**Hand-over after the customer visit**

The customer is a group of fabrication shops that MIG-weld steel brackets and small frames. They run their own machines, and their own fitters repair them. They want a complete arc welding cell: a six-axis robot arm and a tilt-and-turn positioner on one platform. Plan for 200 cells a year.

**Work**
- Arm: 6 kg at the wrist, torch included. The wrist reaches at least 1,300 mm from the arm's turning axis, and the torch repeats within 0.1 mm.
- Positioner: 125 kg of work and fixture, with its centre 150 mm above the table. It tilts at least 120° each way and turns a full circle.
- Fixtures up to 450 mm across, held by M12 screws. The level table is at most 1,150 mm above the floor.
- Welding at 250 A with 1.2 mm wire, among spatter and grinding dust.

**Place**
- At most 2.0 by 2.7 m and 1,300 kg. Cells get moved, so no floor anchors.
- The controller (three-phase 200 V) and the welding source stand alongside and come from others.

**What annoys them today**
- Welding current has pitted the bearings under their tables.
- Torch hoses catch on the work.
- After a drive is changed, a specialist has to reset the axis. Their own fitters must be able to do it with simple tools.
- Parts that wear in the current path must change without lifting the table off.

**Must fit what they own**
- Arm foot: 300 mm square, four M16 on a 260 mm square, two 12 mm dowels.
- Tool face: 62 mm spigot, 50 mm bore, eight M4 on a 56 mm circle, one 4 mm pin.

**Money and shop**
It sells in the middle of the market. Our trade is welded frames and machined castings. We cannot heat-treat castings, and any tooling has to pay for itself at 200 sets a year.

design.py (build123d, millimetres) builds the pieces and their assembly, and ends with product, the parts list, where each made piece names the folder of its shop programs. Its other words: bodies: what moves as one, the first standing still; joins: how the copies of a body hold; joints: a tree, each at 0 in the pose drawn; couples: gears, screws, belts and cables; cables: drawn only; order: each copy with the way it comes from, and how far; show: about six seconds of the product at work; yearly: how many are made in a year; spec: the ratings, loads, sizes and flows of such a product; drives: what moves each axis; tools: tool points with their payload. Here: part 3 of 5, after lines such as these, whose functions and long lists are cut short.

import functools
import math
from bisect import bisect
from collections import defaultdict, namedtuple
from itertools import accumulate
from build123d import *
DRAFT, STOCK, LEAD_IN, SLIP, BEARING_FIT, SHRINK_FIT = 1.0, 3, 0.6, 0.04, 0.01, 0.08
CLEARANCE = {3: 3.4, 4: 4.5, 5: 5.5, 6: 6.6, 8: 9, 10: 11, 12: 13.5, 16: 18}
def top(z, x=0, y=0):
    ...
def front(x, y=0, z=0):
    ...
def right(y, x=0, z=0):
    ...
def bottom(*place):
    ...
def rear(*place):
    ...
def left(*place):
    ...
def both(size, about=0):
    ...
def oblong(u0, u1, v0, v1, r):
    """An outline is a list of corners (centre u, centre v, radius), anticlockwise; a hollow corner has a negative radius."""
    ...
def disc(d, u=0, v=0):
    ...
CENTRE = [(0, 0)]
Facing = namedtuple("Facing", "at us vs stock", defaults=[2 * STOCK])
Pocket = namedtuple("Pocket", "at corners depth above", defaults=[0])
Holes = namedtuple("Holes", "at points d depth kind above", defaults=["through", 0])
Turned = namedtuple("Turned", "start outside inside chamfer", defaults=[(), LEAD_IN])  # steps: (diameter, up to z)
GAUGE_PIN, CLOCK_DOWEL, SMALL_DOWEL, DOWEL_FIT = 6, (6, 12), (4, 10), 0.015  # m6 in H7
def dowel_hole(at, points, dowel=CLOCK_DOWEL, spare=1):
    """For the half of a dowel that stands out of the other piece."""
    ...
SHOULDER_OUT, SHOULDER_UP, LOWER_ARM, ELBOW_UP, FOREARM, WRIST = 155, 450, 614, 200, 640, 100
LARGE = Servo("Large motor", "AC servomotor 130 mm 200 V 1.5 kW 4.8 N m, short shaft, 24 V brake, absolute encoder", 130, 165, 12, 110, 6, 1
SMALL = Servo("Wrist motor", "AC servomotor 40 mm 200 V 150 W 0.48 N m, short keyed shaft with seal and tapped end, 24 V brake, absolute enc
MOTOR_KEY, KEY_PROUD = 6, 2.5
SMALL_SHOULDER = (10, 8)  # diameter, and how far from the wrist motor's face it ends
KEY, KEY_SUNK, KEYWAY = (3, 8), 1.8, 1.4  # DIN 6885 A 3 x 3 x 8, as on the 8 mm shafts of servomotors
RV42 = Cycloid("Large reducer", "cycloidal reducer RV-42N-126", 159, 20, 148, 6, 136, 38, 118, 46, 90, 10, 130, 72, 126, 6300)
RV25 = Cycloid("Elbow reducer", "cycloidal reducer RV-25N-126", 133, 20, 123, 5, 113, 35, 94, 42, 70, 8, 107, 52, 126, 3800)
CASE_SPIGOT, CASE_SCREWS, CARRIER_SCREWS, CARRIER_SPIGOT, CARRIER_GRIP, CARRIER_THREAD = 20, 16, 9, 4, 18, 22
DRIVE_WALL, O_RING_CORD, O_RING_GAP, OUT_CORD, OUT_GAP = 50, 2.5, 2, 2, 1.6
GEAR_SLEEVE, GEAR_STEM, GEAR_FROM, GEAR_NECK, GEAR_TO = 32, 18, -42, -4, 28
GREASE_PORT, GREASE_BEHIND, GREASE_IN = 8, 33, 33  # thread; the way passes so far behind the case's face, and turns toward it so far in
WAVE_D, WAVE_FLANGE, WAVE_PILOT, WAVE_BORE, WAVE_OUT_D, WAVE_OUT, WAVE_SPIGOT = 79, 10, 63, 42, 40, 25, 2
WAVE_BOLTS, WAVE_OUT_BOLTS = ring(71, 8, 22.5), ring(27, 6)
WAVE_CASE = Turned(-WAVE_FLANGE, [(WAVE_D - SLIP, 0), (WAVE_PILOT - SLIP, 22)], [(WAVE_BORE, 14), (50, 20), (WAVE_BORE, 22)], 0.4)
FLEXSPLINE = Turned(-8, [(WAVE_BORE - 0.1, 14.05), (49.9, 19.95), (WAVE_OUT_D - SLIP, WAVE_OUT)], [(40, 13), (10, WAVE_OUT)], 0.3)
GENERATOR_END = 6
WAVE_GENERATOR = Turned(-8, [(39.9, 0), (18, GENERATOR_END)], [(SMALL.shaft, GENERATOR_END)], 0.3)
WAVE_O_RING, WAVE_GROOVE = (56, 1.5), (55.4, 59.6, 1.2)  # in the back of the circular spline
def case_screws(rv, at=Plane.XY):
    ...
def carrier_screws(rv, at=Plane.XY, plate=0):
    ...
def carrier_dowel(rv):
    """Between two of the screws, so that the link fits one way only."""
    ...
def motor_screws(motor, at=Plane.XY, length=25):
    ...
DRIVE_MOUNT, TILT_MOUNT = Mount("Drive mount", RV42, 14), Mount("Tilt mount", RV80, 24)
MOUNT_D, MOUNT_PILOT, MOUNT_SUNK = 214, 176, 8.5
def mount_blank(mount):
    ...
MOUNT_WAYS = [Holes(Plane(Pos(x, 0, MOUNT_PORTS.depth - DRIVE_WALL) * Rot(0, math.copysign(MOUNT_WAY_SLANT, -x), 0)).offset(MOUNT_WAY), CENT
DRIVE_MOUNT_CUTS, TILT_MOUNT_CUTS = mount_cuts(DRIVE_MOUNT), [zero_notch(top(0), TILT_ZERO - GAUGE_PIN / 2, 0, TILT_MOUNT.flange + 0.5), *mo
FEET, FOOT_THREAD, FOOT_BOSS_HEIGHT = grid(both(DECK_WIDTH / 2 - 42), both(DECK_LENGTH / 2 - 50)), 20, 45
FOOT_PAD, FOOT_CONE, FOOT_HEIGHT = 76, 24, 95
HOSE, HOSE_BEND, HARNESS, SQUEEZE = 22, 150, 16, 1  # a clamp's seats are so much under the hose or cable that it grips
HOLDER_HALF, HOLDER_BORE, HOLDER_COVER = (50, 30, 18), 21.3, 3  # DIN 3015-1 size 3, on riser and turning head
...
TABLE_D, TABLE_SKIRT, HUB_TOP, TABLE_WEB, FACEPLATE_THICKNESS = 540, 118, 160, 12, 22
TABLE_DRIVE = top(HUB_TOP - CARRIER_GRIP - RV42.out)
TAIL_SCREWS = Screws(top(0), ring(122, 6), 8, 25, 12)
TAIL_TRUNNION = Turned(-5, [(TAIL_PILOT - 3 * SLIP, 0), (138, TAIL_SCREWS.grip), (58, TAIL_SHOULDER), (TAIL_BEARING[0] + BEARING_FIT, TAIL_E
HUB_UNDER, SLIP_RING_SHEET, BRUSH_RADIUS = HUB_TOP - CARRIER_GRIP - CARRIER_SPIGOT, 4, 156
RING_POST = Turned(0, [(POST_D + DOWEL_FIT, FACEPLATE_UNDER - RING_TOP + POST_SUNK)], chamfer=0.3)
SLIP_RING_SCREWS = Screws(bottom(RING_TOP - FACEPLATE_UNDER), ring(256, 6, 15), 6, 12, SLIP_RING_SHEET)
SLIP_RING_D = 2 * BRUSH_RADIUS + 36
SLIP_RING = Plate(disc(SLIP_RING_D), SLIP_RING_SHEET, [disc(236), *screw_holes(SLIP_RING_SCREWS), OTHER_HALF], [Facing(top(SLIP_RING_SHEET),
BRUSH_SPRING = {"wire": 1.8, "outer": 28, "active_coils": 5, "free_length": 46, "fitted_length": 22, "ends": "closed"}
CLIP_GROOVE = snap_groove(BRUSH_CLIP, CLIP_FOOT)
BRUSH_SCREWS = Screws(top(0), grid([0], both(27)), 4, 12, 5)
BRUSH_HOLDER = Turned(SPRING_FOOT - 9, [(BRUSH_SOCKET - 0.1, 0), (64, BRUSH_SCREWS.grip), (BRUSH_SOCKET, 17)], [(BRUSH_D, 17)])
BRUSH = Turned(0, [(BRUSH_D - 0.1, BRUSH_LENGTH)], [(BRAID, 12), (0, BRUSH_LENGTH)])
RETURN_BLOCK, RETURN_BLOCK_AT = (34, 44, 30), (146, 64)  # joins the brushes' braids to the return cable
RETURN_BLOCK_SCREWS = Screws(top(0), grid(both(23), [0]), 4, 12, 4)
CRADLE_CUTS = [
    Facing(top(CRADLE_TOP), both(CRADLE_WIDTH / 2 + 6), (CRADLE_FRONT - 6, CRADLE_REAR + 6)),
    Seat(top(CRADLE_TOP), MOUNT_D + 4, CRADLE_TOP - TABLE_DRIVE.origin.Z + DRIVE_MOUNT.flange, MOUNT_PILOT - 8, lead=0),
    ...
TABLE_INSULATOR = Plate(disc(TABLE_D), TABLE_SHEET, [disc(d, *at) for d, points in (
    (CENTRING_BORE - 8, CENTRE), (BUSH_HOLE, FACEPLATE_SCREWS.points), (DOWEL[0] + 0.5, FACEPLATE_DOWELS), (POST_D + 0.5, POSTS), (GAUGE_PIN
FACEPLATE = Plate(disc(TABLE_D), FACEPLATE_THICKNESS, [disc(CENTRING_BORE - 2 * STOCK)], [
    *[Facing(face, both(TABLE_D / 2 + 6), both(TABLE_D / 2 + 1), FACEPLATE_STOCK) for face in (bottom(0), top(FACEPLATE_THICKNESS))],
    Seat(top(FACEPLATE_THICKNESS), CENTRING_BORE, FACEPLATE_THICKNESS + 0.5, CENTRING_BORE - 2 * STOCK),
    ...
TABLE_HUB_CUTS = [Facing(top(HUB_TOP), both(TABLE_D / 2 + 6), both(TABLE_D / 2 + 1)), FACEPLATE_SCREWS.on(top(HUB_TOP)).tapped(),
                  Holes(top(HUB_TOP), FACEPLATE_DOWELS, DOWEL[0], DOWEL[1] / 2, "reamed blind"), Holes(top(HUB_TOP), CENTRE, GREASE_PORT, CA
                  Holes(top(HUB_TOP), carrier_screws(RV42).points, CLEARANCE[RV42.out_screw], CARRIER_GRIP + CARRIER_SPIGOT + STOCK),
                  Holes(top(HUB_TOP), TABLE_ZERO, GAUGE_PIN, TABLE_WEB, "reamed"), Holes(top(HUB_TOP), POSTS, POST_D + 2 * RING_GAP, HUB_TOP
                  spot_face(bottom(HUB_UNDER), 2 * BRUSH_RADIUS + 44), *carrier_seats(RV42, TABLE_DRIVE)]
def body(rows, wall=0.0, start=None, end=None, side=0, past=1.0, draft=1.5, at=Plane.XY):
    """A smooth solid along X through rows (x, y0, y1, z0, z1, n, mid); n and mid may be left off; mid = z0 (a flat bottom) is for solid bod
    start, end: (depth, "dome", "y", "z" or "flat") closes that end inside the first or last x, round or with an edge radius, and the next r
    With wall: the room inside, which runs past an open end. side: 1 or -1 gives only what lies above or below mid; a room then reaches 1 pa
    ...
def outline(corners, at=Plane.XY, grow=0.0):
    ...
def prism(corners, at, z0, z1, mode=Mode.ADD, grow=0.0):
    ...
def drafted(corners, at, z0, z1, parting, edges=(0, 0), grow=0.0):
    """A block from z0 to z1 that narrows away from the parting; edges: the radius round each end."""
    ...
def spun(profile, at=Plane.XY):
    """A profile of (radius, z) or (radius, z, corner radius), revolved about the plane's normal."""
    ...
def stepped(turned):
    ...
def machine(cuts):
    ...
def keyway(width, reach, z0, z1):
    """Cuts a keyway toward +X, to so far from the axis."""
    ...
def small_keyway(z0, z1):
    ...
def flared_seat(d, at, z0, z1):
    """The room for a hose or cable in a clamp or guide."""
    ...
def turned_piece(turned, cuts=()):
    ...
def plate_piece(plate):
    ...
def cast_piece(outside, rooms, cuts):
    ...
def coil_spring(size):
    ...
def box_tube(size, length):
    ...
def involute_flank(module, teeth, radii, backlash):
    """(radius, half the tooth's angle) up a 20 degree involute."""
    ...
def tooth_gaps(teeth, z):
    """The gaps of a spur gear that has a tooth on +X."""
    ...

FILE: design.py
def make_stand_leg():
    return box_tube(STAND_TUBE, LEG)


def make_cross_rail():
    return box_tube(STAND_TUBE, CROSS_RAIL)


def make_side_rail():
    return box_tube(STAND_TUBE, SIDE_RAIL)


def make_top_strip():
    with BuildPart() as strip:
        Box(STAND_LENGTH, STAND_TUBE[0], STAND_STRIP)
        machine(STAND_TOP_STRIP)
    return strip.part


# ---------------------------------------------------------------- Base and turning head

def base_outside():
    with BuildPart() as casting:
        add(drafted(oblong(*both(BASE_SIDE / 2), *both(BASE_SIDE / 2), 14), Plane.XY, -STOCK, BASE_PLATE, -STOCK, (0, 1.5)))
        add(drafted(disc(BASE_D), Plane.XY, -STOCK, BASE_TOP + STOCK, -STOCK))
        fillet(casting.edges().filter_by_position(Axis.Z, BASE_PLATE - 0.1, BASE_PLATE + 0.1).sort_by(SortBy.LENGTH)[-1], 3)
        add(drafted(oblong(BOX_REAR - STOCK - 2, -60, *both(BOX_WIDTH / 2 + 1), 7), Plane.XY, -STOCK, BOX_HEIGHT, -STOCK, (0, 4)))
        add(drafted(STOP_LUG, Plane.XY, BOX_HEIGHT - 2, BASE_TOP - 2, BOX_HEIGHT - 2, (0, 2)))
    return casting.part


def base_rooms():
    """The ring-shaped harness room round the pedestal, the connector box, and the pedestal's hollow."""
    wall, pedestal, crown = BASE_D / 2 - BASE_WALL, PEDESTAL_D / 2, PEDESTAL_TOP + STOCK
    with BuildPart() as rooms:
        add(spun([(0, crown), (pedestal, crown), (pedestal + 2, BASE_FLOOR, 6), (wall, BASE_FLOOR, 6), (wall - 4, BASE_TOP + 40), (0, BASE_TOP + 40)]))
        prism(BOX_MOUTH, PANEL, BOX_REAR + 98, 2 * STOCK)
        add(drafted(disc(EARTH_BOSS), BASE_EARTH_AT, -5, STOCK, -5, (0, 1)), mode=Mode.SUBTRACT)
        roof = HEAD_UNDER - RV42.out - CARRIER_GRIP - 2
        add(drafted(disc(PEDESTAL_BORE + 4), Plane.XY, -40, roof, -STOCK, (0, 2)))
    return rooms.part


def make_base():
    return cast_piece(base_outside(), base_rooms(), [*BASE_CUTS, *BASE_WAYS])


def make_connector_plate():
    return plate_piece(CONNECTOR_PLATE)


def make_panel_gasket():
    return plate_piece(PANEL_GASKET)


def cable_grips(at, grips):
    """Cuts a comb's seats, each (u, v, diameter, way out), with a narrower mouth through which the cable is pushed home; they squeeze its sheath."""
    for u, v, d, (du, dv) in grips:
        prism(disc(d * (1 - SQUEEZE / HARNESS), u, v), at, 0, COMB, Mode.SUBTRACT)
        prism([(u, v, 0.38 * d), (u + 30 * du, v + 30 * dv, 0.48 * d)], at, 0, COMB, Mode.SUBTRACT)


def make_base_comb():
    """Takes the pull of the rolling loops off the sockets' contacts."""
    with BuildPart() as comb:
        prism(oblong(SOCKET_US[0] - 15, BACKUP_U + 7, -32, 32, 5), top(COMB_STAND), 0, COMB)
        prism([(*at, 7) for at in BASE_COMB_SCREWS.points], Plane.XY, 0, COMB_STAND)
        cable_grips(top(COMB_STAND), [(BACKUP_U, 0, 4, (1, 0)), *[grip for u, lead in zip(SOCKET_US, HEAD_LEADS) for grip in ((u, -HARNESS_V, HARNESS, (0, 1)), (u, -LEAD_V, lead, (0, -1)))]])
        machine(BASE_COMB_SCREWS.sunk(COMB_STAND + COMB - BASE_COMB_SCREWS.grip))
    return comb.part


def make_loop_track():
    """Half of the smooth two-lane trough in which the rolling loops lie down."""
    lane = (HARNESS + 1) / 2
    inner, outer = LOOP_LANES[1] - lane - TRACK_RIB, LOOP_LANES[0] + lane + TRACK_RIB
    with BuildPart() as track:
        with BuildSketch(Plane.XZ.rotated((0, 0, -TRACK_SPAN / 2))):
            add(outline(oblong(inner, outer, 0, TRACK_HEIGHT, 2)))
            for radius in LOOP_LANES:
                add(outline(oblong(*both(lane, radius), TRACK_FLOOR, 2 * TRACK_HEIGHT, 6)), mode=Mode.SUBTRACT)
        revolve(axis=Axis.Z, revolution_arc=TRACK_SPAN)
        machine([*TRACK_SCREWS.sunk(TRACK_HEIGHT - TRACK_FLOOR), *[ANCHOR_SCREW.on(top(0).rotated((0, 0, angle))).cleared() for angle in both(LOOP_ANCHOR - TRACK_MIDDLE)]])
    return track.part


def make_loop_clamp():
    """Presses the fixed ends of two loops into the track."""
    width, height = LOOP_CLAMP
    with BuildPart() as clamp:
        prism(oblong(*both(24, TRACK_RADIUS), *both(width / 2), 3), top(TRACK_HEIGHT), 0, height)
        for radius in LOOP_LANES:
            prism(disc(HARNESS, radius, TRACK_FLOOR + HARNESS / 2 - SQUEEZE), right(0), *both(width), Mode.SUBTRACT)
        machine([ANCHOR_SCREW.cleared()])
    return clamp.part


def make_backup_board():
    with BuildPart() as board:
        with BuildSketch():
            Rectangle(*BOARD_SIZE)
            with Locations(*BOARD_HOLES):
                Circle(1.6, mode=Mode.SUBTRACT)
        extrude(amount=BOARD_THICKNESS)
    return board.part


def make_drive_mount():
    return turned_piece(mount_blank(DRIVE_MOUNT), [*DRIVE_MOUNT_CUTS, *MOUNT_WAYS])

def turning_head_outside():
    rim = HEAD_D / 2
    with BuildPart() as casting:
        add(spun([(0, HEAD_UNDER - 8), (rim, HEAD_UNDER - 8), (rim, HEAD_RIM - 4, 5), (rim - 22, HEAD_RIM + 6), (0, HEAD_RIM + 6)]))
        add(drafted(oblong(*both(HEAD_D), HEAD_UNDER - 5.5, SHOULDER_UP, 8), right(0), *both(rim + 1), 0), mode=Mode.INTERSECT)
        add(body(HEAD_ROWS, end=HEAD_CROWN, at=UPRIGHT))
        add(drafted(SHOULDER_PLATE, right(0), -STOCK, DRIVE_WALL + STOCK, 0, (0, 4)))
        add(drafted(CROWN_PAD, right(0), -30, -1, -1, (4, 0)))
        add(drafted(STOP_BOSS, right(0), -14, 14, 0, (3, 3)))
        add(drafted(LIFTING_LUG, right(0), -LUG_REACH, LUG_REACH, 0, (3, 3), grow=2))
        add(drafted(BRACKET_PAD, right(0), -BRACKET_Y - STOCK, -130, -130))
        add(drafted(HOLDER_PAD, HEAD_HOLDER, -56, STOCK, -56))
    return casting.part


def turning_head_rooms():
    """The hollow under the dome, and the well in which the turning motor stands."""
    well = MOUNT_PILOT / 2 - STOCK
    with BuildPart() as rooms:
        add(body(HEAD_ROOM, end=HEAD_ROOM_CROWN, at=UPRIGHT))
        add(spun([(0, HEAD_UNDER - 60), (well, HEAD_UNDER - 45), (well, WELL_TOP), (0, WELL_TOP + 15)]))
    return rooms.part


def make_turning_head():
    return cast_piece(turning_head_outside(), turning_head_rooms(), HEAD_CUTS)


def make_lead_bracket():
    return plate_piece(LEAD_BRACKET)


# ---------------------------------------------------------------- Lower arm

def lower_arm_outside():
    with BuildPart() as casting:
        add(body(ARM_ROWS, at=UPRIGHT))
        for rv, at, d in ARM_HUBS:
            add(drafted(disc(d + 1), at, SKIRT_GAP, rv.out + HUB_WEB, at.origin.Y - ARM_PARTING, (1.5, 8)))
            add(drafted(disc(rv.d - 2), at, 0, min(rv.out - CARRIER_SPIGOT - STOCK, at.origin.Y - ARM_PARTING - 1), 0, (0, 3)), mode=Mode.SUBTRACT)
        for seat in CLAMP_SEATS:
            add(drafted([(u, 0, 17) for u in both(CLAMP_SPAN)], seat, -50, STOCK, -50, (0, 2)))
    return casting.part


def lower_arm_rooms():
    with BuildPart() as rooms:
        add(body(ARM_ROOM, start=(18, "dome"), end=(18, "dome"), at=UPRIGHT))
        for z in CORE_HOLES:
            add(drafted(disc(CORE_HOLE), left(ARM_PARTING, 0, z), -15, 60, -15))
    return rooms.part


def make_lower_arm():
    return cast_piece(lower_arm_outside(), lower_arm_rooms(), LOWER_ARM_CUTS)


def make_shoulder_load_plate():
    return plate_piece(load_plate(RV42))


def make_elbow_load_plate():
    return plate_piece(load_plate(RV25))


def clamp_seats():
    """Cuts the seats of the two harness cables and the hose, with flared mouths."""
    for u, out, d in (*[(u, HARNESS_OUT, HARNESS) for u in both(CLAMP_APART)], (0, HOSE_OUT, HOSE)):
        add(flared_seat(d - SQUEEZE, right(0, u, out), *both(CLAMP_WIDTH / 2)), mode=Mode.SUBTRACT)


def make_clamp_wedge():
    with BuildPart() as wedge:
        with BuildSketch(Plane.XZ):
            Rectangle(2 * CLAMP_REACH, CLAMP_FOOT, align=(Align.CENTER, Align.MIN))
            Polygon(*CLAMP_SPLIT, align=None)
        extrude(amount=CLAMP_WIDTH / 2, both=True)
        clamp_seats()
        machine([CLAMP_SCREWS.cleared()])
    return wedge.part


def make_harness_clamp():
    """A saddle that squeezes the harness and the hose package onto the wedge."""
    with BuildPart() as clamp:
        with BuildSketch(Plane.XZ):
            with Locations((0, CLAMP_FOOT)):
                Rectangle(2 * CLAMP_REACH, CLAMP_EAR, align=(Align.CENTER, Align.MIN))
                Rectangle(2 * CLAMP_APART + HARNESS + 9, HARNESS_OUT - CLAMP_FOOT, align=(Align.CENTER, Align.MIN))
            add(outline([*[(u, HARNESS_OUT, HARNESS / 2 + 4.5) for u in both(CLAMP_APART)], (0, HOSE_OUT, HOSE / 2 + 6)]))
            Polygon(*CLAMP_SPLIT, align=None, mode=Mode.SUBTRACT)
        extrude(amount=CLAMP_WIDTH / 2, both=True)
        clamp_seats()
        machine([CLAMP_SCREWS.cleared()])
    return clamp.part


# ---------------------------------------------------------------- Elbow

def elbow_housing_outside():
    drum, barrel, nose, bore = ELBOW_DRUM / 2, BARREL_D / 2, BARREL_NOSE / 2, CUP_D / 2 - 2 * STOCK
    with BuildPart() as casting:
        add(body(NECK_ROWS, at=NECK))
        add(spun([(0, -ELBOW_COLLAR - 14), (drum, -ELBOW_COLLAR + 2, 5), (drum, 2), (bore, 5.5), (0, 5.5)], ELBOW_DRIVE))
        add(spun([(0, BARREL_REAR - STOCK), (barrel - 2, BARREL_REAR - STOCK), (barrel, 0), (barrel - 2, 110), (nose, BARREL_FRONT + STOCK), (0, BARREL_FRONT + STOCK)], ROLL))
        add(drafted(oblong(SIDE_PAD_Y - 5, -50, -32, 32, 6), ROLL, -22, 156, 0))
        add(drafted(oblong(*both(PORT_WIDTH / 2 + 2), 50, BARREL_D / 2 + 6, 6), ROLL, -12, HOSE_PORT.origin.X + PORT_ENDS[1] + 2, 0))
    return casting.part


def elbow_housing_rooms():
    """The barrel and the hollow neck under it; the rooms of the elbow's reducer and motor."""
    bore, inside = CUP_D / 2 - STOCK, BARREL_D / 2 - BARREL_WALL
    pocket, motor, floor = RV25.pilot / 2 - STOCK, MOTOR_ROOM / 2, STOCK - CASE_SPIGOT - O_RING_GAP
    with BuildPart() as rooms:
        add(body(NECK_ROOM, at=NECK))
        prism(disc(BARREL_D - 6), ROLL, BARREL_REAR, BARREL_FLOOR, Mode.SUBTRACT)
        add(spun([(0, BARREL_REAR - 45), (bore - 2, BARREL_REAR - 45), (bore, BARREL_REAR + 22), (inside, BARREL_REAR + 22, 5), (inside - 2, 110),
                  (inside - 6, ROLL_BEARING_X - 8, 5), (bore, ROLL_BEARING_X - 8), (bore - 2, BARREL_FRONT + 45), (0, BARREL_FRONT + 45)], ROLL))
        add(spun([(0, floor), (pocket, floor, 3), (pocket, 40), (0, 50)], ELBOW_DRIVE))
        add(spun([(0, -ELBOW_COLLAR - 62), (motor, -ELBOW_COLLAR - 50), (motor, -DRIVE_WALL - STOCK), (0, -DRIVE_WALL - STOCK)], ELBOW_DRIVE))
    return rooms.part


def make_elbow_housing():
    return cast_piece(elbow_housing_outside(), elbow_housing_rooms(), ELBOW_CUTS)


def make_motor_cup():
    return turned_piece(MOTOR_CUP, MOTOR_CUP_CUTS)


def screw_scallops(screws, height, wall=0):
    """The recesses in a moulded cover's side, each open outward from its screw; with wall, the same seen from inside."""
    middle = sum((Vector(at) for at in screws.points), Vector()) / len(screws.points)
    return [drafted([(*at, screws.d + 1), (*tuple(Vector(at) + 20 * (Vector(at) - middle).normalized())[:2], screws.d + 3)], Plane.XY, -1 if wall else screws.grip, height, height,
                    grow=wall + height * math.tan(math.radians(DRAFT))) for at in screws.points]


def rear_cap_form(wall=0):
    rim, tip, skirt = CAP_D / 2 - wall, (CAP_TIP - wall) / 2, 14 - wall / 3
    with BuildPart() as form:
        add(spun([(0, 0), (rim, 0), (rim - 0.4, skirt, 12 - wall), (tip, CAP_LENGTH - wall, 12 - wall), (0, CAP_LENGTH - wall)]))
        add(screw_scallops(CAP_SCREWS, CAP_LENGTH, wall), mode=Mode.SUBTRACT)
    return form.part


def make_rear_cap():
    return cast_piece(rear_cap_form(), rear_cap_form(CAP_WALL), [CAP_SCREWS.cleared()])


def make_roll_retainer():
    return turned_piece(ROLL_RETAINER, ROLL_RETAINER_CUTS)


def roll_shaft_waist(d):
    """What is open between the disc and the funnel: all but the offset web and its fillets."""
    middle = (WAIST[0] + CRANK_FUNNEL[-1][1]) / 2
    with BuildPart() as waist:
        add(spun([(0, WAIST[0]), (CRANK_D, WAIST[0]), (CRANK_D, CRANK_FUNNEL[-1][1]), *CRANK_FUNNEL[::-1], (0, WAIST[1])]))
        prism(WEB, Plane.XY, *WAIST, Mode.SUBTRACT)
        for end, radius in zip(WAIST, WEB_FILLETS):
            edges = waist.edges().filter_by(lambda edge: edge.bounding_box().max.Y < -1 and not edge.bounding_box().min.Z < middle < edge.bounding_box().max.Z)
            fillet(edges.filter_by_position(Axis.Z, *sorted((middle, 2 * end - middle))), radius)
        prism(disc(d), Plane.XY, *WAIST, Mode.INTERSECT)
    return waist.part


def make_roll_shaft():
    return cast_piece(stepped(ROLL_SHAFT), roll_shaft_waist(CRANK_D + 2), ROLL_SHAFT_CUTS)


def make_lead_drum():
    return turned_piece(LEAD_DRUM, [DRUM_GAP, DRUM_SCREWS.cleared()])


def port_half(z0, z1, side):
    """A plate with the rear (-1) or front (1) half of the slanted boss."""
    with BuildPart() as half:
        prism(oblong(*both(PORT_BOSS / 2), *both(PORT_BOSS / 2), 10), PORT_AXIS, -PORT_BOSS, PORT_LENGTH)
        split(bisect_by=Plane((0, 0, 0), z_dir=side * PORT_AXIS.x_dir))
        split(bisect_by=top(z0))
        prism(PORT_PLATE, Plane.XY, z0, z1)
        add(flared_seat(PORT_BORE, PORT_AXIS, -PORT_BOSS, PORT_LENGTH), mode=Mode.SUBTRACT)
        machine([PORT_SCREWS.cleared()])
    return half.part


def make_port_wedge():
    """Carries the hose clear of the window's edge; the hose's end passes the opening in front of the seat."""
    with BuildPart() as wedge:
        add(port_half(0, CLAMP_FOOT, -1))
        prism(oblong(0, 26, -15, 15, 4), PORT_AXIS, -PORT_BOSS, PORT_LENGTH, Mode.SUBTRACT)
    return wedge.part


def make_port_cap():
    with BuildPart() as cap:
        add(port_half(CLAMP_FOOT, CLAMP_FOOT + CLAMP_EAR, 1))
        with Locations(PORT_AXIS.location):
            Box(2 * PORT_BOSS, PORT_BOSS + 0.6, 4 * PORT_LENGTH, align=(Align.MAX, Align.CENTER, Align.CENTER), mode=Mode.SUBTRACT)
    return cap.part


def make_side_plate():
    return plate_piece(SIDE_PLATE)


def make_side_comb():
    """Closes the side box's slot from inside, and grips the cables that pass it."""
    (along, out), face = SIDE_INLET, right(SIDE_COMB_V + COMB)
    with BuildPart() as comb:
        prism(oblong(*both(36, along), SIDE_COMB_V, SIDE_COMB_V + 28, 5), Plane.XY, 0, SIDE_COMB_SCREWS.grip)
        prism(oblong(*both(24, along), 0, out + 14, 3), face, 0, COMB)
        cable_grips(face, [*[(u, out, HARNESS, (0, 1)) for u in both(HARNESS_APART, along)], *[(*lead, (way, 0)) for lead, way in zip(ELBOW_LEADS, (-1, 1))]])
        machine([SIDE_COMB_SCREWS.cleared()])
    return comb.part


def side_box_form(wall=0):
    with BuildPart() as form:
        add(drafted(SIDE_BOX, Plane.XY, 0, SIDE_BOX_DEPTH - wall, 0, (0, 20 - wall), grow=-wall))
        add(screw_scallops(SIDE_BOX_SCREWS, SIDE_BOX_DEPTH + 1, wall), mode=Mode.SUBTRACT)
    return form.part


def make_side_box():
    """The cover over the harness's plugs on the elbow; the harness comes in by a slot underneath."""
    under, (along, out), half = SIDE_BOX[0][1] - SIDE_BOX[0][2], SIDE_INLET, HARNESS + 4
    return cast_piece(side_box_form(), side_box_form(SIDE_WALL), [SIDE_BOX_SCREWS.cleared(), Pocket(right(under), [(along, 0, half + 3), (along, out, half)], 12, 1)])


# ---------------------------------------------------------------- Forearm

def forearm_outside():
    root = ROOT_D / 2
    with BuildPart() as casting:
        add(body([(x, z0, z1, y0, y1, n, 0) for x, y0, y1, z0, z1, n in FOREARM_ROWS], at=right(0)))
        add(spun([(0, ROOT_X - 5.5), (20, ROOT_X - 5.5), (root, ROOT_X - 1.5), (root, ROOT_X + 12, 4), (root - 12, ROOT_X + 34), (0, ROOT_X + 34)], front(0)))
        add(drafted(FORK_SIDE, right(0), *both(FORK_OUTER + STOCK), 0, grow=1.4))
    return casting.part


def forearm_rooms():
    """The bore, the hollow with the motor bay, and the gap of the fork."""
    with BuildPart() as gap:
        root, tips = (oblong(FORK_ROOT, FOREARM + 70, *both(FORK_INNER), r) for r in (56, 4))
        prism([root[0], *tips[1:3], root[3]], Plane.XY, -64, 96)
        add(drafted(disc(BOSS_D), left(-FORK_INNER, FOREARM), -1, FORK_INNER + BOSS_Y, -1, (0, 3)), mode=Mode.SUBTRACT)
    with BuildPart() as rooms:
        add(body(FOREARM_ROOM))
        prism(MOTOR_BAY, right(0), *both(FORK_INNER))
        prism(disc(THROUGH_BORE), front(0), ROOT_X - 2 * STOCK, FOREARM_ROOM[1][0])
        prism(ROOT_OPENING, front(0), FORK_ROOT - 12, FORK_ROOT + 20)
        add(gap.part)
        prism(oblong(-50, 50, -64, 44, 12), front(FORK_ROOT), 0, 20)
    return rooms.part


def make_forearm():
    return cast_piece(forearm_outside(), forearm_rooms(), [*FOREARM_CUTS, BULKHEAD_HOLES])


def make_conduit_tube():
    (d, wall), (flare, length), end = CONDUIT_TUBE, BELL_MOUTH, BULKHEAD_FROM + BULKHEAD_WALL
    outside, bore, start = d / 2, d / 2 - wall, WAIST[1]
    with BuildPart() as tube:
        add(spun([(0, start), (outside - LEAD_IN, start), (outside, start + 2), (outside, end - length), (outside + flare, end), (0, end)]))
        prism(BULKHEAD, Plane.XY, BULKHEAD_FROM, end)
        add(spun([(0, start), (bore + 1, start), (bore, start + 3), (bore, end - length, 30), (bore + flare, end), (0, end)]), mode=Mode.SUBTRACT)
        machine([BULKHEAD_SCREWS.cleared()])
    return tube.part


def make_bulkhead_gasket():
    return plate_piece(BULKHEAD_GASKET)


def fork_cover_outside(side):
    return drafted(handed(side, FORK_SIDE), Plane.XY, -2, COVER_HEIGHT, -2, (0, 13))


def fork_cover_room(side):
    with BuildPart() as room:
        add(drafted(handed(side, FORK_SIDE), Plane.XY, -2, COVER_HEIGHT - COVER_WALL, -2, (0, 13 - COVER_WALL), grow=-COVER_WALL))
        for point in cover_screws(side).points:
            add(drafted(disc(COVER_BOSS, *point), Plane.XY, -3, COVER_HEIGHT, COVER_HEIGHT), mode=Mode.SUBTRACT)
    return room.part


def make_right_fork_cover():
    return cast_piece(fork_cover_outside(-1), fork_cover_room(-1), cover_cuts(-1))


def make_left_fork_cover():
    with BuildPart() as cover:
        mirror(make_right_fork_cover(), about=Plane.XZ)
    return cover.part


def make_motor_plate():
    return plate_piece(MOTOR_PLATE)


def pulley_groove(teeth):
    tip = pulley_d(teeth) / 2
    return [(tip - GROOVE_DEPTH + GROOVE / 2, 0, GROOVE / 2), (tip + GROOVE, 0, GROOVE / 2 + 0.4)]


def toothed_pulley(teeth, driven):
    blank = pulley_blank(teeth, driven)
    with BuildPart() as pulley:
        add(stepped(blank))
        with BuildSketch():
            groove = outline(pulley_groove(teeth))
            with PolarLocations(0, teeth):
                add(groove)
        extrude(amount=PULLEY_WIDTH, mode=Mode.SUBTRACT)
        small_keyway(blank.start, blank.outside[-1][1])
    return pulley.part


def make_bend_motor_pulley():
    return toothed_pulley(BEND_BELT.driver, False)


def make_bend_pulley():
    return toothed_pulley(BEND_BELT.driven, True)


def make_twist_motor_pulley():
    return toothed_pulley(TWIST_BELT.driver, False)


def make_twist_pulley():
    return toothed_pulley(TWIST_BELT.driven, True)


def make_input_shaft():
    return turned_piece(INPUT_SHAFT, INPUT_SHAFT_CUTS)


def make_seal_sleeve():
    return turned_piece(SEAL_SLEEVE)


def make_input_cap():
    return turned_piece(INPUT_CAP, [SNAP_GROOVE, *INPUT_CAP_CUTS])


def make_wrist_trunnion():
    return turned_piece(WRIST_TRUNNION, [SNAP_GROOVE, *TRUNNION_CUTS])


# ---------------------------------------------------------------- Wrist

def wrist_body_outside():
    nose = WRIST_D / 2
    with BuildPart() as casting:
        add(drafted(CHEEK, right(0), -CHEEK_Y - STOCK, STOCK - CHEEK_RIGHT, 0))
        add(spun([(0, WRIST_BACK - 8), (nose, WRIST_BACK + 2, 6), (nose, WRIST_FACE + 1.5), (20, WRIST_FACE + 5.5), (0, WRIST_FACE + 5.5)], front(0)))
    return casting.part


def wrist_body_rooms():
    """The gap between the cheeks, the bore, and the room of the mitre gears."""
    with BuildPart() as rooms:
        prism(oblong(-70, WRIST_BACK - 2, *both(CHEEK_GAP / 2), 6), Plane.XY, -60, 60)
        prism(disc(THROUGH_BORE), front(0), WRIST_BACK - 14, WRIST_FACE + 2 * STOCK)
        prism(disc(END_PLUG[0] - 2 * STOCK), left(0), 0, CHEEK_Y + STOCK)
    return rooms.part


def make_wrist_body():
    return cast_piece(wrist_body_outside(), wrist_body_rooms(), WRIST_CUTS)


def make_wrist_nose():
    with BuildPart() as nose:
        prism(NOSE, Plane.XY, WRIST_FACE, NOSE_LAND)
        prism(disc(NOSE_PILOT - PILOT_PLAY), Plane.XY, NOSE_LAND, NOSE_TOP)
        machine([*NOSE_CUTS, *NOSE_LOCK])
    return nose.part


def make_seal_ring():
    return turned_piece(SEAL_RING, SEAL_RING_CUTS)


def make_pinion_shaft():
    with BuildPart() as shaft:
        add(stepped(PINION_SHAFT))
        extrude(tooth_gaps(PINION_TEETH, PINION_Z[0]), PINION_Z[1] - PINION_Z[0], dir=(0, 0, 1), mode=Mode.SUBTRACT)
        machine(PINION_SHAFT_CUTS)
    return shaft.part


def make_bearing_spacer():
    return turned_piece(BEARING_SPACER)


def make_gear_spacer():
    return turned_piece(GEAR_SPACER)


def make_thrust_pad():
    return turned_piece(THRUST_PAD)


def make_hose_guide():
    return turned_piece(HOSE_GUIDE)


def sprung_gear(blank, zs, way, lock):
    with BuildPart() as gear:
        add(stepped(blank))
        extrude(tooth_gaps(RING_TEETH, zs[0]), zs[1] - zs[0], dir=(0, 0, 1), mode=Mode.SUBTRACT)
        machine([*spring_windows(way), lock])
    return gear.part


def make_ring_gear():
    return sprung_gear(RING_GEAR, RING_GEAR_Z, 1, RING_LOCK)


def make_scissor_gear():
    return sprung_gear(SCISSOR_GEAR, SCISSOR_Z, -1, SCISSOR_LOCK)

def make_scissor_spring():
    return coil_spring(SCISSOR_SPRING)


def make_tool_flange():
    return turned_piece(TOOL_FLANGE, TOOL_FLANGE_CUTS)


# ---------------------------------------------------------------- Torch

NECK_TIP = Pos(0, -NECK_RADIUS, NECK_STRAIGHT) * Rot(NECK_BEND, 0, 0) * Pos(0, NECK_RADIUS, NECK_END)


def make_torch_adapter():
    return turned_piece(TORCH_ADAPTER, TORCH_ADAPTER_CUTS)


def make_torch_holder():
    with BuildPart() as holder:
        add(stepped(TORCH_HOLDER))
        machine(TORCH_HOLDER_CUTS)
        keyway(MOTOR_KEY, SHANK_KEYWAY, HOLDER_FROM, HOLDER_TO)
    return holder.part


def make_neck_coupling():
    with BuildPart() as coupling:
        add(stepped(NECK_COUPLING))
        with BuildSketch(top(NECK_GROOVE[0])):
            Circle(SPIGOT_D / 2)
            Circle(NECK_O_RING[0] / 2, mode=Mode.SUBTRACT)
        extrude(amount=NECK_GROOVE[1] - NECK_GROOVE[0], mode=Mode.SUBTRACT)
        machine(NECK_COUPLING_CUTS)
    return coupling.part


def make_union_nut():
    return turned_piece(UNION_NUT, UNION_NUT_CUTS)


def neck_tube(d, wall, start):
    with BuildPart() as neck:
        with BuildLine(Plane.YZ):
            Line((0, start), (0, NECK_STRAIGHT))
            bend = CenterArc((-NECK_RADIUS, NECK_STRAIGHT), NECK_RADIUS, 0, NECK_BEND)
            Line(bend @ 1, bend @ 1 + (bend % 1) * NECK_END)
        with BuildSketch(top(start)):
            Circle(d / 2)
            Circle(d / 2 - wall, mode=Mode.SUBTRACT)
        sweep()
    return neck.part


def make_torch_neck():
    return neck_tube(NECK_D, NECK_WALL, NECK_FROM)


def make_neck_sleeve():
    return neck_tube(NECK_D + 2 * SLEEVE, SLEEVE + (1 - STRETCH) * NECK_D / 2, COUPLING_TO)


def make_nut_boot():
    nut, neck, end = NUT_D / 2, COUPLING_D / 2, COUPLING_TO + 6
    return spun([(STRETCH * nut, NUT_FROM), (nut + BOOT_WALL, NUT_FROM), (nut + BOOT_WALL, NECK_SOCKET + BOOT_WALL, 2), (neck + BOOT_WALL, NECK_SOCKET + 7), (neck + BOOT_WALL, end),
                 (STRETCH * neck, end), (STRETCH * neck, NECK_SOCKET), (STRETCH * nut, NECK_SOCKET)])


def make_tip_holder():
    return turned_piece(TIP_HOLDER, GAS_PORTS)


def make_contact_tip():
    return turned_piece(CONTACT_TIP)


def make_nozzle_insulator():
    return turned_piece(INSULATOR)


def nozzle_line(d):
    return [(d / 2, NOZZLE_FROM), (d / 2, NOZZLE_CONE), (d / 2 - NOZZLE_TAPER, NOZZLE_TO)]


def make_gas_nozzle():
    with BuildPart() as nozzle:
        add(spun(nozzle_line(NOZZLE_D) + nozzle_line(NOZZLE_BORE)[::-1]))
        machine([Holes(bottom(NOZZLE_FROM), CENTRE, NOZZLE_THREAD, NOZZLE_TAPPED)])
    return nozzle.part


# ---------------------------------------------------------------- Positioner

def bed_outside():
    sole = STAND_HEIGHT - STOCK
    with BuildPart() as casting:
        add(drafted(oblong(*both(BED_WIDTH / 2 + 1), 0, STAND_LENGTH, 20), Plane.XY, sole, BED_TOP + STOCK, sole, (0, 6)))
        add(drafted(oblong(*both(STAND_WIDTH / 2), 2, STAND_LENGTH - 2, 8), Plane.XY, sole, STAND_HEIGHT + BED_FOOT, sole, (0, 3)))
    return casting.part


def bed_rooms():
    """Open underneath, with a thick ledge along each side for the screws, two cross ribs, and a window under the table."""
    inside, sole = BED_WIDTH / 2 - BED_WALL, STAND_HEIGHT - STOCK
    with BuildPart() as rooms:
        add(drafted(oblong(*both(inside), BED_WALL + 1, STAND_LENGTH - BED_WALL - 1, 16), Plane.XY, sole, BED_TOP - 42, sole, (0, 6)))
        add(drafted(oblong(*both(inside - 40), BED_WALL + 2, STAND_LENGTH - BED_WALL - 2, 16), Plane.XY, sole, BED_TOP - BED_WALL, sole, (0, 6)))
        for y in (HEADSTOCK_Y, TAILSTOCK_Y):
            prism(oblong(*both(BED_WIDTH / 2), *both(BED_WALL / 2, y), 2), Plane.XY, STAND_HEIGHT + 30, BED_TOP, Mode.SUBTRACT)
        prism(BED_WINDOW, Plane.XY, sole, BED_TOP + STOCK)
        prism(oblong(*both(BED_RELIEF[0] / 2), sole - 10, STAND_HEIGHT + BED_RELIEF[1], 5), right(0), -STAND_LENGTH - 1, 1)
    return rooms.part


def make_bed():
    return cast_piece(bed_outside(), bed_rooms(), BED_CUTS)


def stock_outside(depth, boss_d, boss):
    with BuildPart() as casting:
        add(drafted(STOCK_OUTLINE, Plane.XY, -depth - STOCK, 0, 0))
        add(drafted(oblong(*both(EAR_REACH), SOLE - 4, SOLE + EAR_HEIGHT + STOCK, 4), Plane.XY, -EAR_LENGTH, 0, 0))
        add(drafted(disc(boss_d), Plane.XY, 0, boss + STOCK, 0))
        fillet([edge for edge in casting.edges().filter_by_position(Axis.Z, -0.1, 0.1) if edge.is_closed], 8)
    return casting.part


def stock_rooms(depth, bore, boss):
    def inside(wall):
        return [(0, STOCK_RISE, STOCK_CROWN - wall), *[(side * (STOCK_FOOT - wall - 16), SOLE + 26, 12) for side in (-1, 1)]]

    with BuildPart() as rooms:
        add(drafted(inside(STOCK_WALL), Plane.XY, 18 - depth, -STOCK_WALL - 4, 0, (4, 6)))
        add(drafted(inside(STOCK_LIP), Plane.XY, -depth - 40, 20 - depth, 20 - depth))
        add(drafted(disc(bore), Plane.XY, -30, boss + 40, -30))
    return rooms.part


HEADSTOCK_BOSS = TILT_CASE_Y - HEADSTOCK_Y - TILT_MOUNT.flange


def headstock_casting():
    return stock_outside(HEADSTOCK_DEPTH, STOCK_BOSS, HEADSTOCK_BOSS), stock_rooms(HEADSTOCK_DEPTH, MOUNT_PILOT - 2, HEADSTOCK_BOSS)


def tailstock_casting():
    return stock_outside(TAILSTOCK_DEPTH, TAIL_BOSS_D, TAIL_BOSS), stock_rooms(TAILSTOCK_DEPTH, TAIL_BEARING[1] - 5, TAIL_BOSS)


def make_headstock():
    return cast_piece(*headstock_casting(), [*HEADSTOCK_CUTS, FLANK_HOLE])


def make_tailstock():
    return cast_piece(*tailstock_casting(), TAILSTOCK_CUTS)


def make_tilt_mount():
    return turned_piece(mount_blank(TILT_MOUNT), [*TILT_MOUNT_CUTS, *MOUNT_WAYS])


def make_tail_shim():
    return plate_piece(TAIL_SHIM)


def make_stock_cover():
    return plate_piece(STOCK_COVER)


def cradle_outside():
    return drafted(CRADLE_OUTLINE, Plane.XY, CRADLE_UNDER, CRADLE_TOP + STOCK, CRADLE_TOP + 1, (3, 0))


def cradle_rooms():
    inside = oblong(*both(CRADLE_WIDTH / 2 - CRADLE_WALL), CRADLE_FRONT + CRADLE_END + 2, CRADLE_REAR - CRADLE_END - 2, CRADLE_CORNER - 20)
    with BuildPart() as rooms:
        prism(inside, Plane.XY, CRADLE_UNDER, CRADLE_TOP - CRADLE_WALL)
        fillet(rooms.faces().sort_by(Axis.Z)[-1].edges(), 6)
        add(drafted(disc(MOUNT_D + 28), Plane.XY, TABLE_DRIVE.origin.Z - DRIVE_MOUNT.flange - 26, CRADLE_TOP, CRADLE_TOP, (5, 0)), mode=Mode.SUBTRACT)
        add(drafted(disc(MOUNT_PILOT - 5), Plane.XY, 0, CRADLE_TOP + 40, CRADLE_TOP + STOCK))
    return rooms.part


def make_cradle():
    return cast_piece(cradle_outside(), cradle_rooms(), CRADLE_CUTS)


def make_tail_trunnion():
    return turned_piece(TAIL_TRUNNION, [TAIL_SCREWS.cleared()])


def table_hub_outside():
    return drafted(disc(TABLE_D), Plane.XY, TABLE_SKIRT, HUB_TOP + STOCK, HUB_TOP + 1, (3, 0))


def table_hub_room():
    skirt, pad, web = TABLE_D / 2 - 36, SLIP_RING_D / 2, HUB_TOP - TABLE_WEB
    return spun([(0, TABLE_SKIRT), (skirt, TABLE_SKIRT), (skirt - 2, web, 6), (pad + 8, web, 4), (pad, HUB_UNDER - STOCK), (0, HUB_UNDER - STOCK)])


def make_table_hub():
    return cast_piece(table_hub_outside(), table_hub_room(), TABLE_HUB_CUTS)


def make_faceplate():
    return plate_piece(FACEPLATE)


def make_slip_ring():
    return plate_piece(SLIP_RING)


def make_table_insulator():
    return plate_piece(TABLE_INSULATOR)


def make_ring_post():
    return turned_piece(RING_POST, [SLIP_RING_SCREWS._replace(at=bottom(0), points=CENTRE).tapped()])


def make_brush_holder():
    return turned_piece(BRUSH_HOLDER, [CLIP_GROOVE, BRUSH_SCREWS.on(bottom(BRUSH_SCREWS.grip)).cleared()])


def make_brush():
    return turned_piece(BRUSH)


def make_brush_spring():
    return coil_spring(BRUSH_SPRING)


# ---------------------------------------------------------------- Bought units

ON_FLOOR = (Align.CENTER, Align.CENTER, Align.MIN)


def motor_rooms(motor):
    """Along the motor: the ends of the rotor's room and of the brake's."""
    return [-round(motor.body * share) for share in (0.12, 0.64, 0.72, 0.95)]


def motor_socket(motor, encoder=False):
    """The mouth of the power socket on the frame, or of the encoder's on its cap."""
    if encoder and motor is not SMALL:
        return rear(-motor.cap * 0.6, 0, -motor.length - motor.side / 10 - 1)
    if encoder:
        return left(motor.cap / 2 + motor.side / 5, 0, -(motor.body + motor.length) / 2)
    return left(motor.side * 0.7, 0, motor.side / 5 - motor.body)


def shaft_thread(motor):
    return Holes(top(motor.reach), CENTRE, *((3, 8) if motor is SMALL else (6, 16)))


def make_motor_stator(motor):
    nose, tail, brake, end = motor_rooms(motor)
    with BuildPart() as stator:
        with BuildSketch():
            Rectangle(motor.side, motor.side)
            Circle(motor.corners / 2, mode=Mode.INTERSECT)
        extrude(amount=-motor.flange)
        for z0, z1, inset in ((-motor.flange, nose - 6, 0.2), (nose - 6, tail, 1.5), (tail, -motor.body, 0.2)):
            with BuildSketch(top(z0)):
                RegularPolygon(motor.side / 2 - inset, 8, major_radius=False, rotation=22.5)
            extrude(amount=z1 - z0)
        add(stepped(Turned(-1, [(motor.pilot - SLIP, motor.spigot)], chamfer=0.5)))
        prism(oblong(*both(motor.side / 7), *both(motor.side / 7), 2), motor_socket(motor), -motor.side / 4, 0)
        journal, bore, drum = motor.shaft / 2 + 0.03, motor.side / 4 + 0.5, motor.side * 0.4
        mouth = SMALL_SHOULDER[0] / 2 + 0.03 if motor is SMALL else journal
        add(spun([(0, -motor.body), (journal, -motor.body), (journal, end), (drum, end), (drum, brake), (journal, brake), (journal, tail), (bore, tail), (bore, nose),
                  (mouth, nose), (mouth, motor.spigot), (0, motor.spigot)]), mode=Mode.SUBTRACT)
        machine([motor_screws(motor).cleared()])
    return stator.part


def make_motor_rotor(motor):
    """Shaft with its key, magnets, brake disc and code disc."""
    nose, tail, brake, _ = motor_rooms(motor)
    shaft, code, shoulder = motor.shaft - 0.01, -motor.body - 8, [SMALL_SHOULDER] * (motor is SMALL)
    with BuildPart() as rotor:
        add(stepped(Turned(code - 2, [(motor.cap * 0.6, code), (shaft, brake - 4), (motor.side * 0.7, brake - 1), (shaft, tail + 0.05), (motor.side / 2, nose - 0.05), *shoulder, (shaft, motor.reach)], chamfer=0.4)))
        if motor is SMALL:
            seat = keyseat(motor.reach - 6)
            prism(seat.corners, seat.at, -KEY_SUNK, KEY[0] - KEY_SUNK)
        else:
            prism([(0, v, MOTOR_KEY / 2) for v in (16, motor.reach - 5)], front(motor.shaft / 2), -2, KEY_PROUD)
        machine([shaft_thread(motor)])
    return rotor.part


def make_motor_brake(motor):
    _, _, brake, end = motor_rooms(motor)
    return stepped(Turned(end, [(motor.side * 0.8 - 0.1, brake - 4.2)], [(motor.shaft + 4, brake - 4.2)]))


def make_motor_encoder(motor):
    cap = motor.cap / 2
    with BuildPart() as encoder:
        add(spun([(0, -motor.length), (cap, -motor.length, 4), (cap, -motor.body - 12), (motor.side * 0.46, -motor.body - 10), (motor.side * 0.46, -motor.body),
                  (cap - 3, -motor.body), (cap - 3, -motor.body - 11), (0, -motor.body - 11)]))
        prism(disc(motor.side / 6), motor_socket(motor, True), -motor.side / 4 if motor is SMALL else -cap, 0)
        if motor is not SMALL:
            prism(disc(motor.side / 5, -motor.cap / 5), Plane.XY, -motor.length - motor.side / 5, -motor.length)
    return encoder.part


def make_reducer_case(rv):
    race = rv.out_d + 0.1
    return turned_piece(Turned(-CASE_SPIGOT, [(rv.pilot - SLIP, 0), (rv.d, rv.flange), (rv.pilot, rv.body)], [(race, -6), (race + 8, 26), (race, rv.body)]), [case_screws(rv).cleared()])


def make_reducer_carrier(rv):
    carrier = Turned(2 - CASE_SPIGOT, [(rv.out_d - SLIP, -5.95), (rv.out_d + 8, 25.95), (rv.out_d - SLIP, rv.out)],
                     [(GEAR_SLEEVE + 2, GEAR_NECK + 1), (GEAR_STEM + 0.2, GEAR_TO), (rv.out_circle - 22, rv.out)])
    return turned_piece(carrier, [Holes(top(rv.out), carrier_screws(rv).points, rv.out_screw, CARRIER_THREAD), dowel_hole(top(rv.out), carrier_dowel(rv), spare=0)])


def make_input_gear():
    shaft_end = LARGE.reach - DRIVE_WALL
    with BuildPart() as gear:
        add(stepped(Turned(GEAR_FROM, [(GEAR_SLEEVE, GEAR_NECK), (GEAR_STEM, GEAR_TO)], [(LARGE.shaft, shaft_end), (CLEARANCE[6], GEAR_TO)])))
        with Locations((LARGE.shaft / 2, 0, GEAR_FROM)):
            Box(2 * KEY_PROUD + 0.6, MOTOR_KEY + 0.02, shaft_end - GEAR_FROM, align=ON_FLOOR, mode=Mode.SUBTRACT)
    return gear.part


def make_circular_spline():
    with BuildPart() as spline:
        add(stepped(WAVE_CASE))
        with Locations((0, 0, -WAVE_FLANGE)):
            add(make_flat_washer(WAVE_GROOVE), mode=Mode.SUBTRACT)
        machine([Holes(top(0), WAVE_BOLTS, CLEARANCE[4], WAVE_FLANGE)])
    return spline.part


def make_flexspline():
    return turned_piece(FLEXSPLINE, [Holes(top(WAVE_OUT), WAVE_OUT_BOLTS, 5, 10)])


def make_wave_generator():
    with BuildPart() as generator:
        add(stepped(WAVE_GENERATOR))
        small_keyway(WAVE_GENERATOR.start, GENERATOR_END)
    return generator.part


def make_mitre_gear():
    """The cones' apex is the origin."""
    pitch, slant = MITRE_MODULE * MITRE_TEETH / 2, math.sqrt(0.5)
    cone = pitch / slant
    toe, root = 1 - MITRE_FACE / cone, 1.25 * MITRE_MODULE * slant
    flank = involute_flank(MITRE_MODULE, MITRE_TEETH / slant, [cone + MITRE_MODULE * h for h in (-1.5, -0.8, -0.4, 0, 0.5, 1)], MITRE_BACKLASH / 2)
    heel = [Vector(r * math.cos(a) * slant, side * r * math.sin(a), 2 * pitch - r * math.cos(a) * slant) for side in (1, -1) for r, a in flank[::side]]
    tooth = Solid.make_loft([Wire.make_polygon([p * share for p in heel]) for share in (toe + 0.005, 0.995)], ruled=True)
    with BuildPart() as gear:
        bore, hub = SMALL.shaft / 2, MITRE_HUB / 2
        add(spun([(bore, MITRE_FRONT), (hub - 1, MITRE_FRONT), ((pitch - root) * toe, (pitch + root) * toe), (pitch - root, pitch + root), (pitch - 3, pitch + 3), (hub, pitch + 3), (hub, MITRE_BACK), (bore, MITRE_BACK)]))
        with PolarLocations(0, MITRE_TEETH, 90 / MITRE_TEETH):
            add(tooth)
        small_keyway(0, MITRE_BACK)
    return gear.part


def make_belt(belt):
    wheels = handed(belt.side, [(motor_x(belt), MOTOR_RISE, pulley_d(belt.driver) / 2), (FOREARM, 0, pulley_d(belt.driven) / 2)])
    with BuildPart() as band:  # its teeth are left off
        prism(wheels, Plane.XY, 0, BELT_WIDTH, grow=BELT_BACK)
        prism(wheels, Plane.XY, 0, BELT_WIDTH, Mode.SUBTRACT, grow=0.02)
    return band.part


def make_bearing_ring(size, inner):
    """The rolling elements are drawn as a rib of the inner ring that runs in the outer's groove."""
    bore, outside, width = size
    depth = (outside - bore) / 2
    land, race, z0, z1 = bore / 2 + 0.35 * depth, bore / 2 + 0.75 * depth, 0.3 * width, 0.7 * width
    edge, lip, play = min(1, depth / 12), outside / 2 - 0.35 * depth, 0.03
    if inner:
        return spun([(bore / 2, edge), (bore / 2 + edge, 0), (land, 0), (land, z0), (race, z0), (race, z1), (land, z1), (land, width), (bore / 2 + edge, width), (bore / 2, width - edge)])
    return spun([(lip, 0), (outside / 2 - edge, 0), (outside / 2, edge), (outside / 2, width - edge), (outside / 2 - edge, width), (lip, width),
                 (lip, z1 + play), (race + play, z1 + play), (race + play, z0 - play), (lip, z0 - play)])


def make_lip_seal(size):
    shaft, seat, width = size[0] / 2, size[1] / 2, size[2]
    return spun([(shaft, 1.5), (shaft + 1.5, 1), (shaft + 2, width - 1.5), (seat - 1.5, width - 1.5), (seat - 1.5, 0), (seat - 0.4, 0), (seat, 0.4), (seat, width), (shaft + 1, width), (shaft, 2.5)])


def make_o_ring(bore, cord):
    with BuildPart() as o_ring:
        Torus((bore + cord) / 2, cord / 2)
    return o_ring.part


def make_sealing_cap(size):
    return stepped(Turned(0, [size], [(0, 1.5), (size[0] - 4, size[1])], 0.4))


def make_collision_sensor():
    return turned_piece(SENSOR, [*SENSOR_SCREWS.sunk(SENSOR_TO - SENSOR_FROM - SENSOR_SCREWS.grip), Holes(HOLDER_SCREWS.at, HOLDER_SCREWS.points, HOLDER_SCREWS.d, 12)])


def make_sensor_boot():
    fold = (TORCH_HOLDER.start - SENSOR_TO) / 6
    return spun([(SENSOR_NECK / 2, SENSOR_TO), *[(42 - k * 0.7 - 3 * (k % 2), SENSOR_TO + k * fold) for k in range(7)], (SENSOR_NECK / 2, TORCH_HOLDER.start)])


def make_wire_drive():
    shank, half, socket, bore, floor = (DRIVE_SHANK - SLIP) / 2, DRIVE_D / 2, SPIGOT_D / 2, GAS_BORE / 2, DRIVE_TO - NECK_SOCKET
    shoulder, nose = floor + NUT_FROM - 1, floor + COLLAR_FROM
    with BuildPart() as drive:
        add(spun([(bore, HOLDER_FROM + 10), (shank - 1, HOLDER_FROM + 10), (shank, HOLDER_FROM + 11), (shank, HOLDER_TO), (half, HOLDER_TO, 3), (half, DRIVE_TO - 32, 10), (NUT_D / 2, shoulder),
                  (NUT_THREAD / 2, shoulder), (NUT_THREAD / 2, nose), (socket + LEAD_IN, nose), (socket, nose - LEAD_IN), (socket, floor), (bore, floor)]))
        prism([(0, z, MOTOR_KEY / 2) for z in HOLDER_SET_ZS], front(DRIVE_SHANK / 2), -2, KEY_PROUD)
        keyway(NECK_PIN[0] + SLIP / 2, socket + NECK_PIN[1] / 2 + 0.2, floor + NECK_PIN_AT.origin.Z - NECK_PIN[0], nose)
        machine([Facing(front(half - 5), both(half), (HOLDER_TO, DRIVE_TO)), Holes(POD_SCREWS.at, POD_SCREWS.points, POD_SCREWS.d, 10)])
    return drive.part


def make_wire_drive_motor():
    with BuildPart() as pod:
        add(drafted(oblong(-16, 16, HOLDER_TO + 4, DRIVE_TO - 34, 10), POD_SCREWS.at, 0, 24, 0, (0, 7)))
        machine(POD_SCREWS.sunk(6))
    return pod.part


def make_socket():
    width, height, depth = SOCKET_BODY
    with BuildPart() as socket:
        prism(SOCKET_FLANGE, Plane.XY, 0, SOCKET_SCREWS.grip)
        prism(oblong(*both(width / 2), *both(height / 2), 5), Plane.XY, 0, depth)
        prism(oblong(*both(SOCKET_CUTOUT[0] / 2 - 1), *both(SOCKET_CUTOUT[1] / 2 - 1), 3), Plane.XY, -12, depth + 10)
        machine([SOCKET_SCREWS.cleared()])
    return socket.part


def make_socket_gasket():
    return plate_piece(Plate(SOCKET_FLANGE, GASKET, [*screw_holes(SOCKET_SCREWS), SOCKET_WINDOW]))


def make_plug():
    width, height, depth = SOCKET_BODY
    with BuildPart() as plug:
        add(drafted(oblong(*both(width / 2), *both(height / 2), 7), Plane.XY, depth, depth + PLUG_HEIGHT, depth, (0, 5)))
        prism(oblong(*both(SOCKET_CUTOUT[0] / 2 - 1), *both(SOCKET_CUTOUT[1] / 2 - 1), 3), Plane.XY, depth, depth + 10, Mode.SUBTRACT)
        prism(disc(26), right(-height / 2, 0, depth + PLUG_HEIGHT / 2), -3, 18)
    return plug.part


def gland_holes(glands):
    return [Holes(at, CENTRE, d, GLAND_THREAD + 2) for at, d in glands.values()]


def eared_box(size, screws, holes=()):
    with BuildPart() as case:
        Box(*size, align=ON_FLOOR)
        fillet(case.edges().filter_by(Axis.Z) + case.edges().group_by(Axis.Z)[-1], 5)
        prism([(*point, 1.5 * screws.d) for point in screws.points], Plane.XY, 0, screws.grip)
        machine([screws.cleared(), *holes])
    return case.part


def make_battery():
    return eared_box(BATTERY, BATTERY_SCREWS)


def make_plug_block():
    return eared_box(PLUG_BLOCK, PLUG_BLOCK_SCREWS)


def make_return_block():
    return eared_box(RETURN_BLOCK, RETURN_BLOCK_SCREWS)


def make_junction_box():
    return eared_box(JUNCTION_BOX, JUNCTION_SCREWS, gland_holes(JUNCTION_GLANDS))

def make_lead_box():
    with BuildPart() as case:
        Box(*LEAD_BOX, align=ON_FLOOR)
        fillet(case.edges().filter_by(Axis.Z) + case.edges().group_by(Axis.Z)[-1], 6)
        machine([Holes(bottom(0), LEAD_BOX_SCREWS.points, LEAD_BOX_SCREWS.d, 9), *gland_holes(LEAD_GLANDS)])
    return case.part


def make_levelling_foot():
    with BuildPart() as foot:
        stud = FOOT_THREAD / 2
        add(spun([(0, 0), (FOOT_PAD / 2, 0), (FOOT_PAD / 2, 10, 4), (stud + 4, FOOT_CONE - 4), (stud, FOOT_CONE), (stud, FOOT_HEIGHT - 1), (stud - 1, FOOT_HEIGHT), (0, FOOT_HEIGHT)]))
        extrude(hexagon(24, FOOT_CONE - 4), 12)
    return foot.part


def make_eye_bolt():
    thread, length, outside, inside = EYE
    with BuildPart() as bolt:
        add(stepped(Turned(-length, [(thread, 0), (inside, 10)], chamfer=1)))
        with Locations(right(0, 0, outside / 2 + 1).location):
            Torus((outside + inside) / 4, (outside - inside) / 4)
    return bolt.part


def make_rubber_bush(size):
    bore, outside, length = size
    return stepped(Turned(0, [(outside, length)], [(bore, length)]))


def make_hose_holder():
    _, width, height = HOLDER_HALF
    with BuildPart() as half:
        Box(*HOLDER_HALF, align=ON_FLOOR)
        fillet(half.edges().filter_by(Axis.Z), 6)
        prism(disc(HOLDER_BORE, 0, height), right(0), *both(width), Mode.SUBTRACT)
        machine([HOSE_SCREWS.cleared()])
    return half.part


def make_holder_cover():
    return plate_piece(Plate(oblong(*both(HOLDER_HALF[0] / 2), *both(HOLDER_HALF[1] / 2), 6), HOLDER_COVER, screw_holes(HOSE_SCREWS)))


def make_gland(thread):
    across, length = GLANDS[thread]
    with BuildPart() as gland:
        add(hexagon_stud(across, 4, thread, GLAND_THREAD))
        add(spun([(0, 4), (across / 2 - 1, 4), (across / 2 - 1, length, 3), (0, length)]))
        extrude(hexagon(across, 8), length - 13)
    return gland.part


def make_earth_lug(d):
    with BuildPart() as lug:
        prism([(0, 0, d), (0, -3 * d, d / 2)], Plane.XY, 0, LUG)
        prism(disc(d, 0, d / 2 + LUG / 2), right(-1.6 * d), 0, 2 * d)
        Hole(d / 2 + 0.2)
    return lug.part


def make_cable_tie():
    width, thickness = TIE_BAND
    with BuildPart() as tie:
        prism(oblong(*TIE_XS, *TIE_YS, 1), Plane.XY, *both(width / 2), grow=thickness)
        prism(oblong(*TIE_XS, *TIE_YS, 1), Plane.XY, *both(width / 2), Mode.SUBTRACT)
    return tie.part


# ---------------------------------------------------------------- Standard parts

HEADS = {"Cap screw": ("ISO4762", {3: (5.5, 3, 2.5), 4: (7, 4, 3), 5: (8.5, 5, 4), 6: (10, 6, 5), 8: (13, 8, 6), 10: (16, 10, 8), 12: (18, 12, 10), 16: (24, 16, 14)}),
         "Button screw": ("ISO7380", {3: (5.7, 1.65, 2), 4: (7.6, 2.2, 2.5), 5: (9.5, 2.75, 3)}),
         "Hex bolt": ("ISO4017", {12: (18, 7.5, 0)}),
         "Set screw": ("ISO4026", {3: (3, 0, 1.5), 6: (6, 0, 3)})}  # across, high, key
LOCKNUT = (30, 18)


def hexagon(across, z=0):
    with BuildSketch(top(z)) as sketch:
        RegularPolygon(across / 2, 6, major_radius=False)
    return sketch.sketch


def make_screw(head, d, length):
    across, height, key = HEADS[head][1][d]
    with BuildPart() as screw:
        add(spun([(0, -length), (0.4 * d, -length), (d / 2, 0.1 * d - length), (d / 2, 0), (0, 0)]))
        if head == "Hex bolt":
            extrude(hexagon(across), height)
        elif head == "Button screw":
            add(spun([(0, 0), (across / 2, 0), (across / 2, 0.3 * height), (0.7 * key, height), (0, height)]))
        elif head == "Cap screw":
            Cylinder(across / 2, height, align=ON_FLOOR)
        if key:
            extrude(hexagon(key, height), -0.55 * (height or d), mode=Mode.SUBTRACT)
    return screw.part


def hexagon_stud(across, height, thread, length):
    with BuildPart() as stud:
        extrude(hexagon(across), height)
        prism(disc(thread), Plane.XY, -length, 0)
    return stud.part


def make_grease_plug():
    return hexagon_stud(12, 5, GREASE_PORT, 10)


def make_vent_plug():
    collar, height, key = VENT_PLUG
    with BuildPart() as plug:
        add(stepped(Turned(-10, [(GREASE_PORT, 0), (collar, height)], chamfer=0.3)))
        extrude(hexagon(key, height), -key, mode=Mode.SUBTRACT)
    return plug.part


def make_blanking_plug():
    return turned_piece(BLANKING_PLUG)


def make_grease_nipple():
    with BuildPart() as nipple:
        add(hexagon_stud(11, 7, GREASE_PORT, 10))
        add(spun([(0, 7), (2.4, 7), (2.4, 12), (3.4, 14, 1), (2, 18), (0, 18)]))
    return nipple.part


def make_tube_nipple():
    with BuildPart() as nipple:
        add(make_grease_nipple())
        prism(disc(TUBE_TAIL[0]), bottom(-10), 0, TUBE_TAIL[1] + 4)
    return nipple.part


def make_tube_union():
    with BuildPart() as union:
        add(make_grease_plug())
        prism(disc(TUBE_TAIL[0]), top(5), 0, TUBE_TAIL[1])
    return union.part


def make_standoff():
    with BuildPart() as standoff:
        add(hexagon_stud(5.5, STANDOFF, 3, STANDOFF_STUD))
        machine([Holes(top(STANDOFF), CENTRE, 3, 7)])
    return standoff.part


def make_locknut():
    with BuildPart() as nut:
        extrude(hexagon(LOCKNUT[0]), LOCKNUT[1])
        Hole(FOOT_THREAD / 2)
    return nut.part


def make_dowel(size):
    return stepped(Turned(0, [size], chamfer=size[0] / 10))


def make_ceramic_dowel():
    return turned_piece(Turned(0, [(DOWEL[0] + DOWEL_FIT, DOWEL[1])]))


def make_pull_dowel():
    return turned_piece(Turned(0, [(STOCK_DOWEL[0] + DOWEL_FIT, STOCK_DOWEL[1])]), [Holes(top(STOCK_DOWEL[1]), CENTRE, *PULL_THREAD, "tapped")])
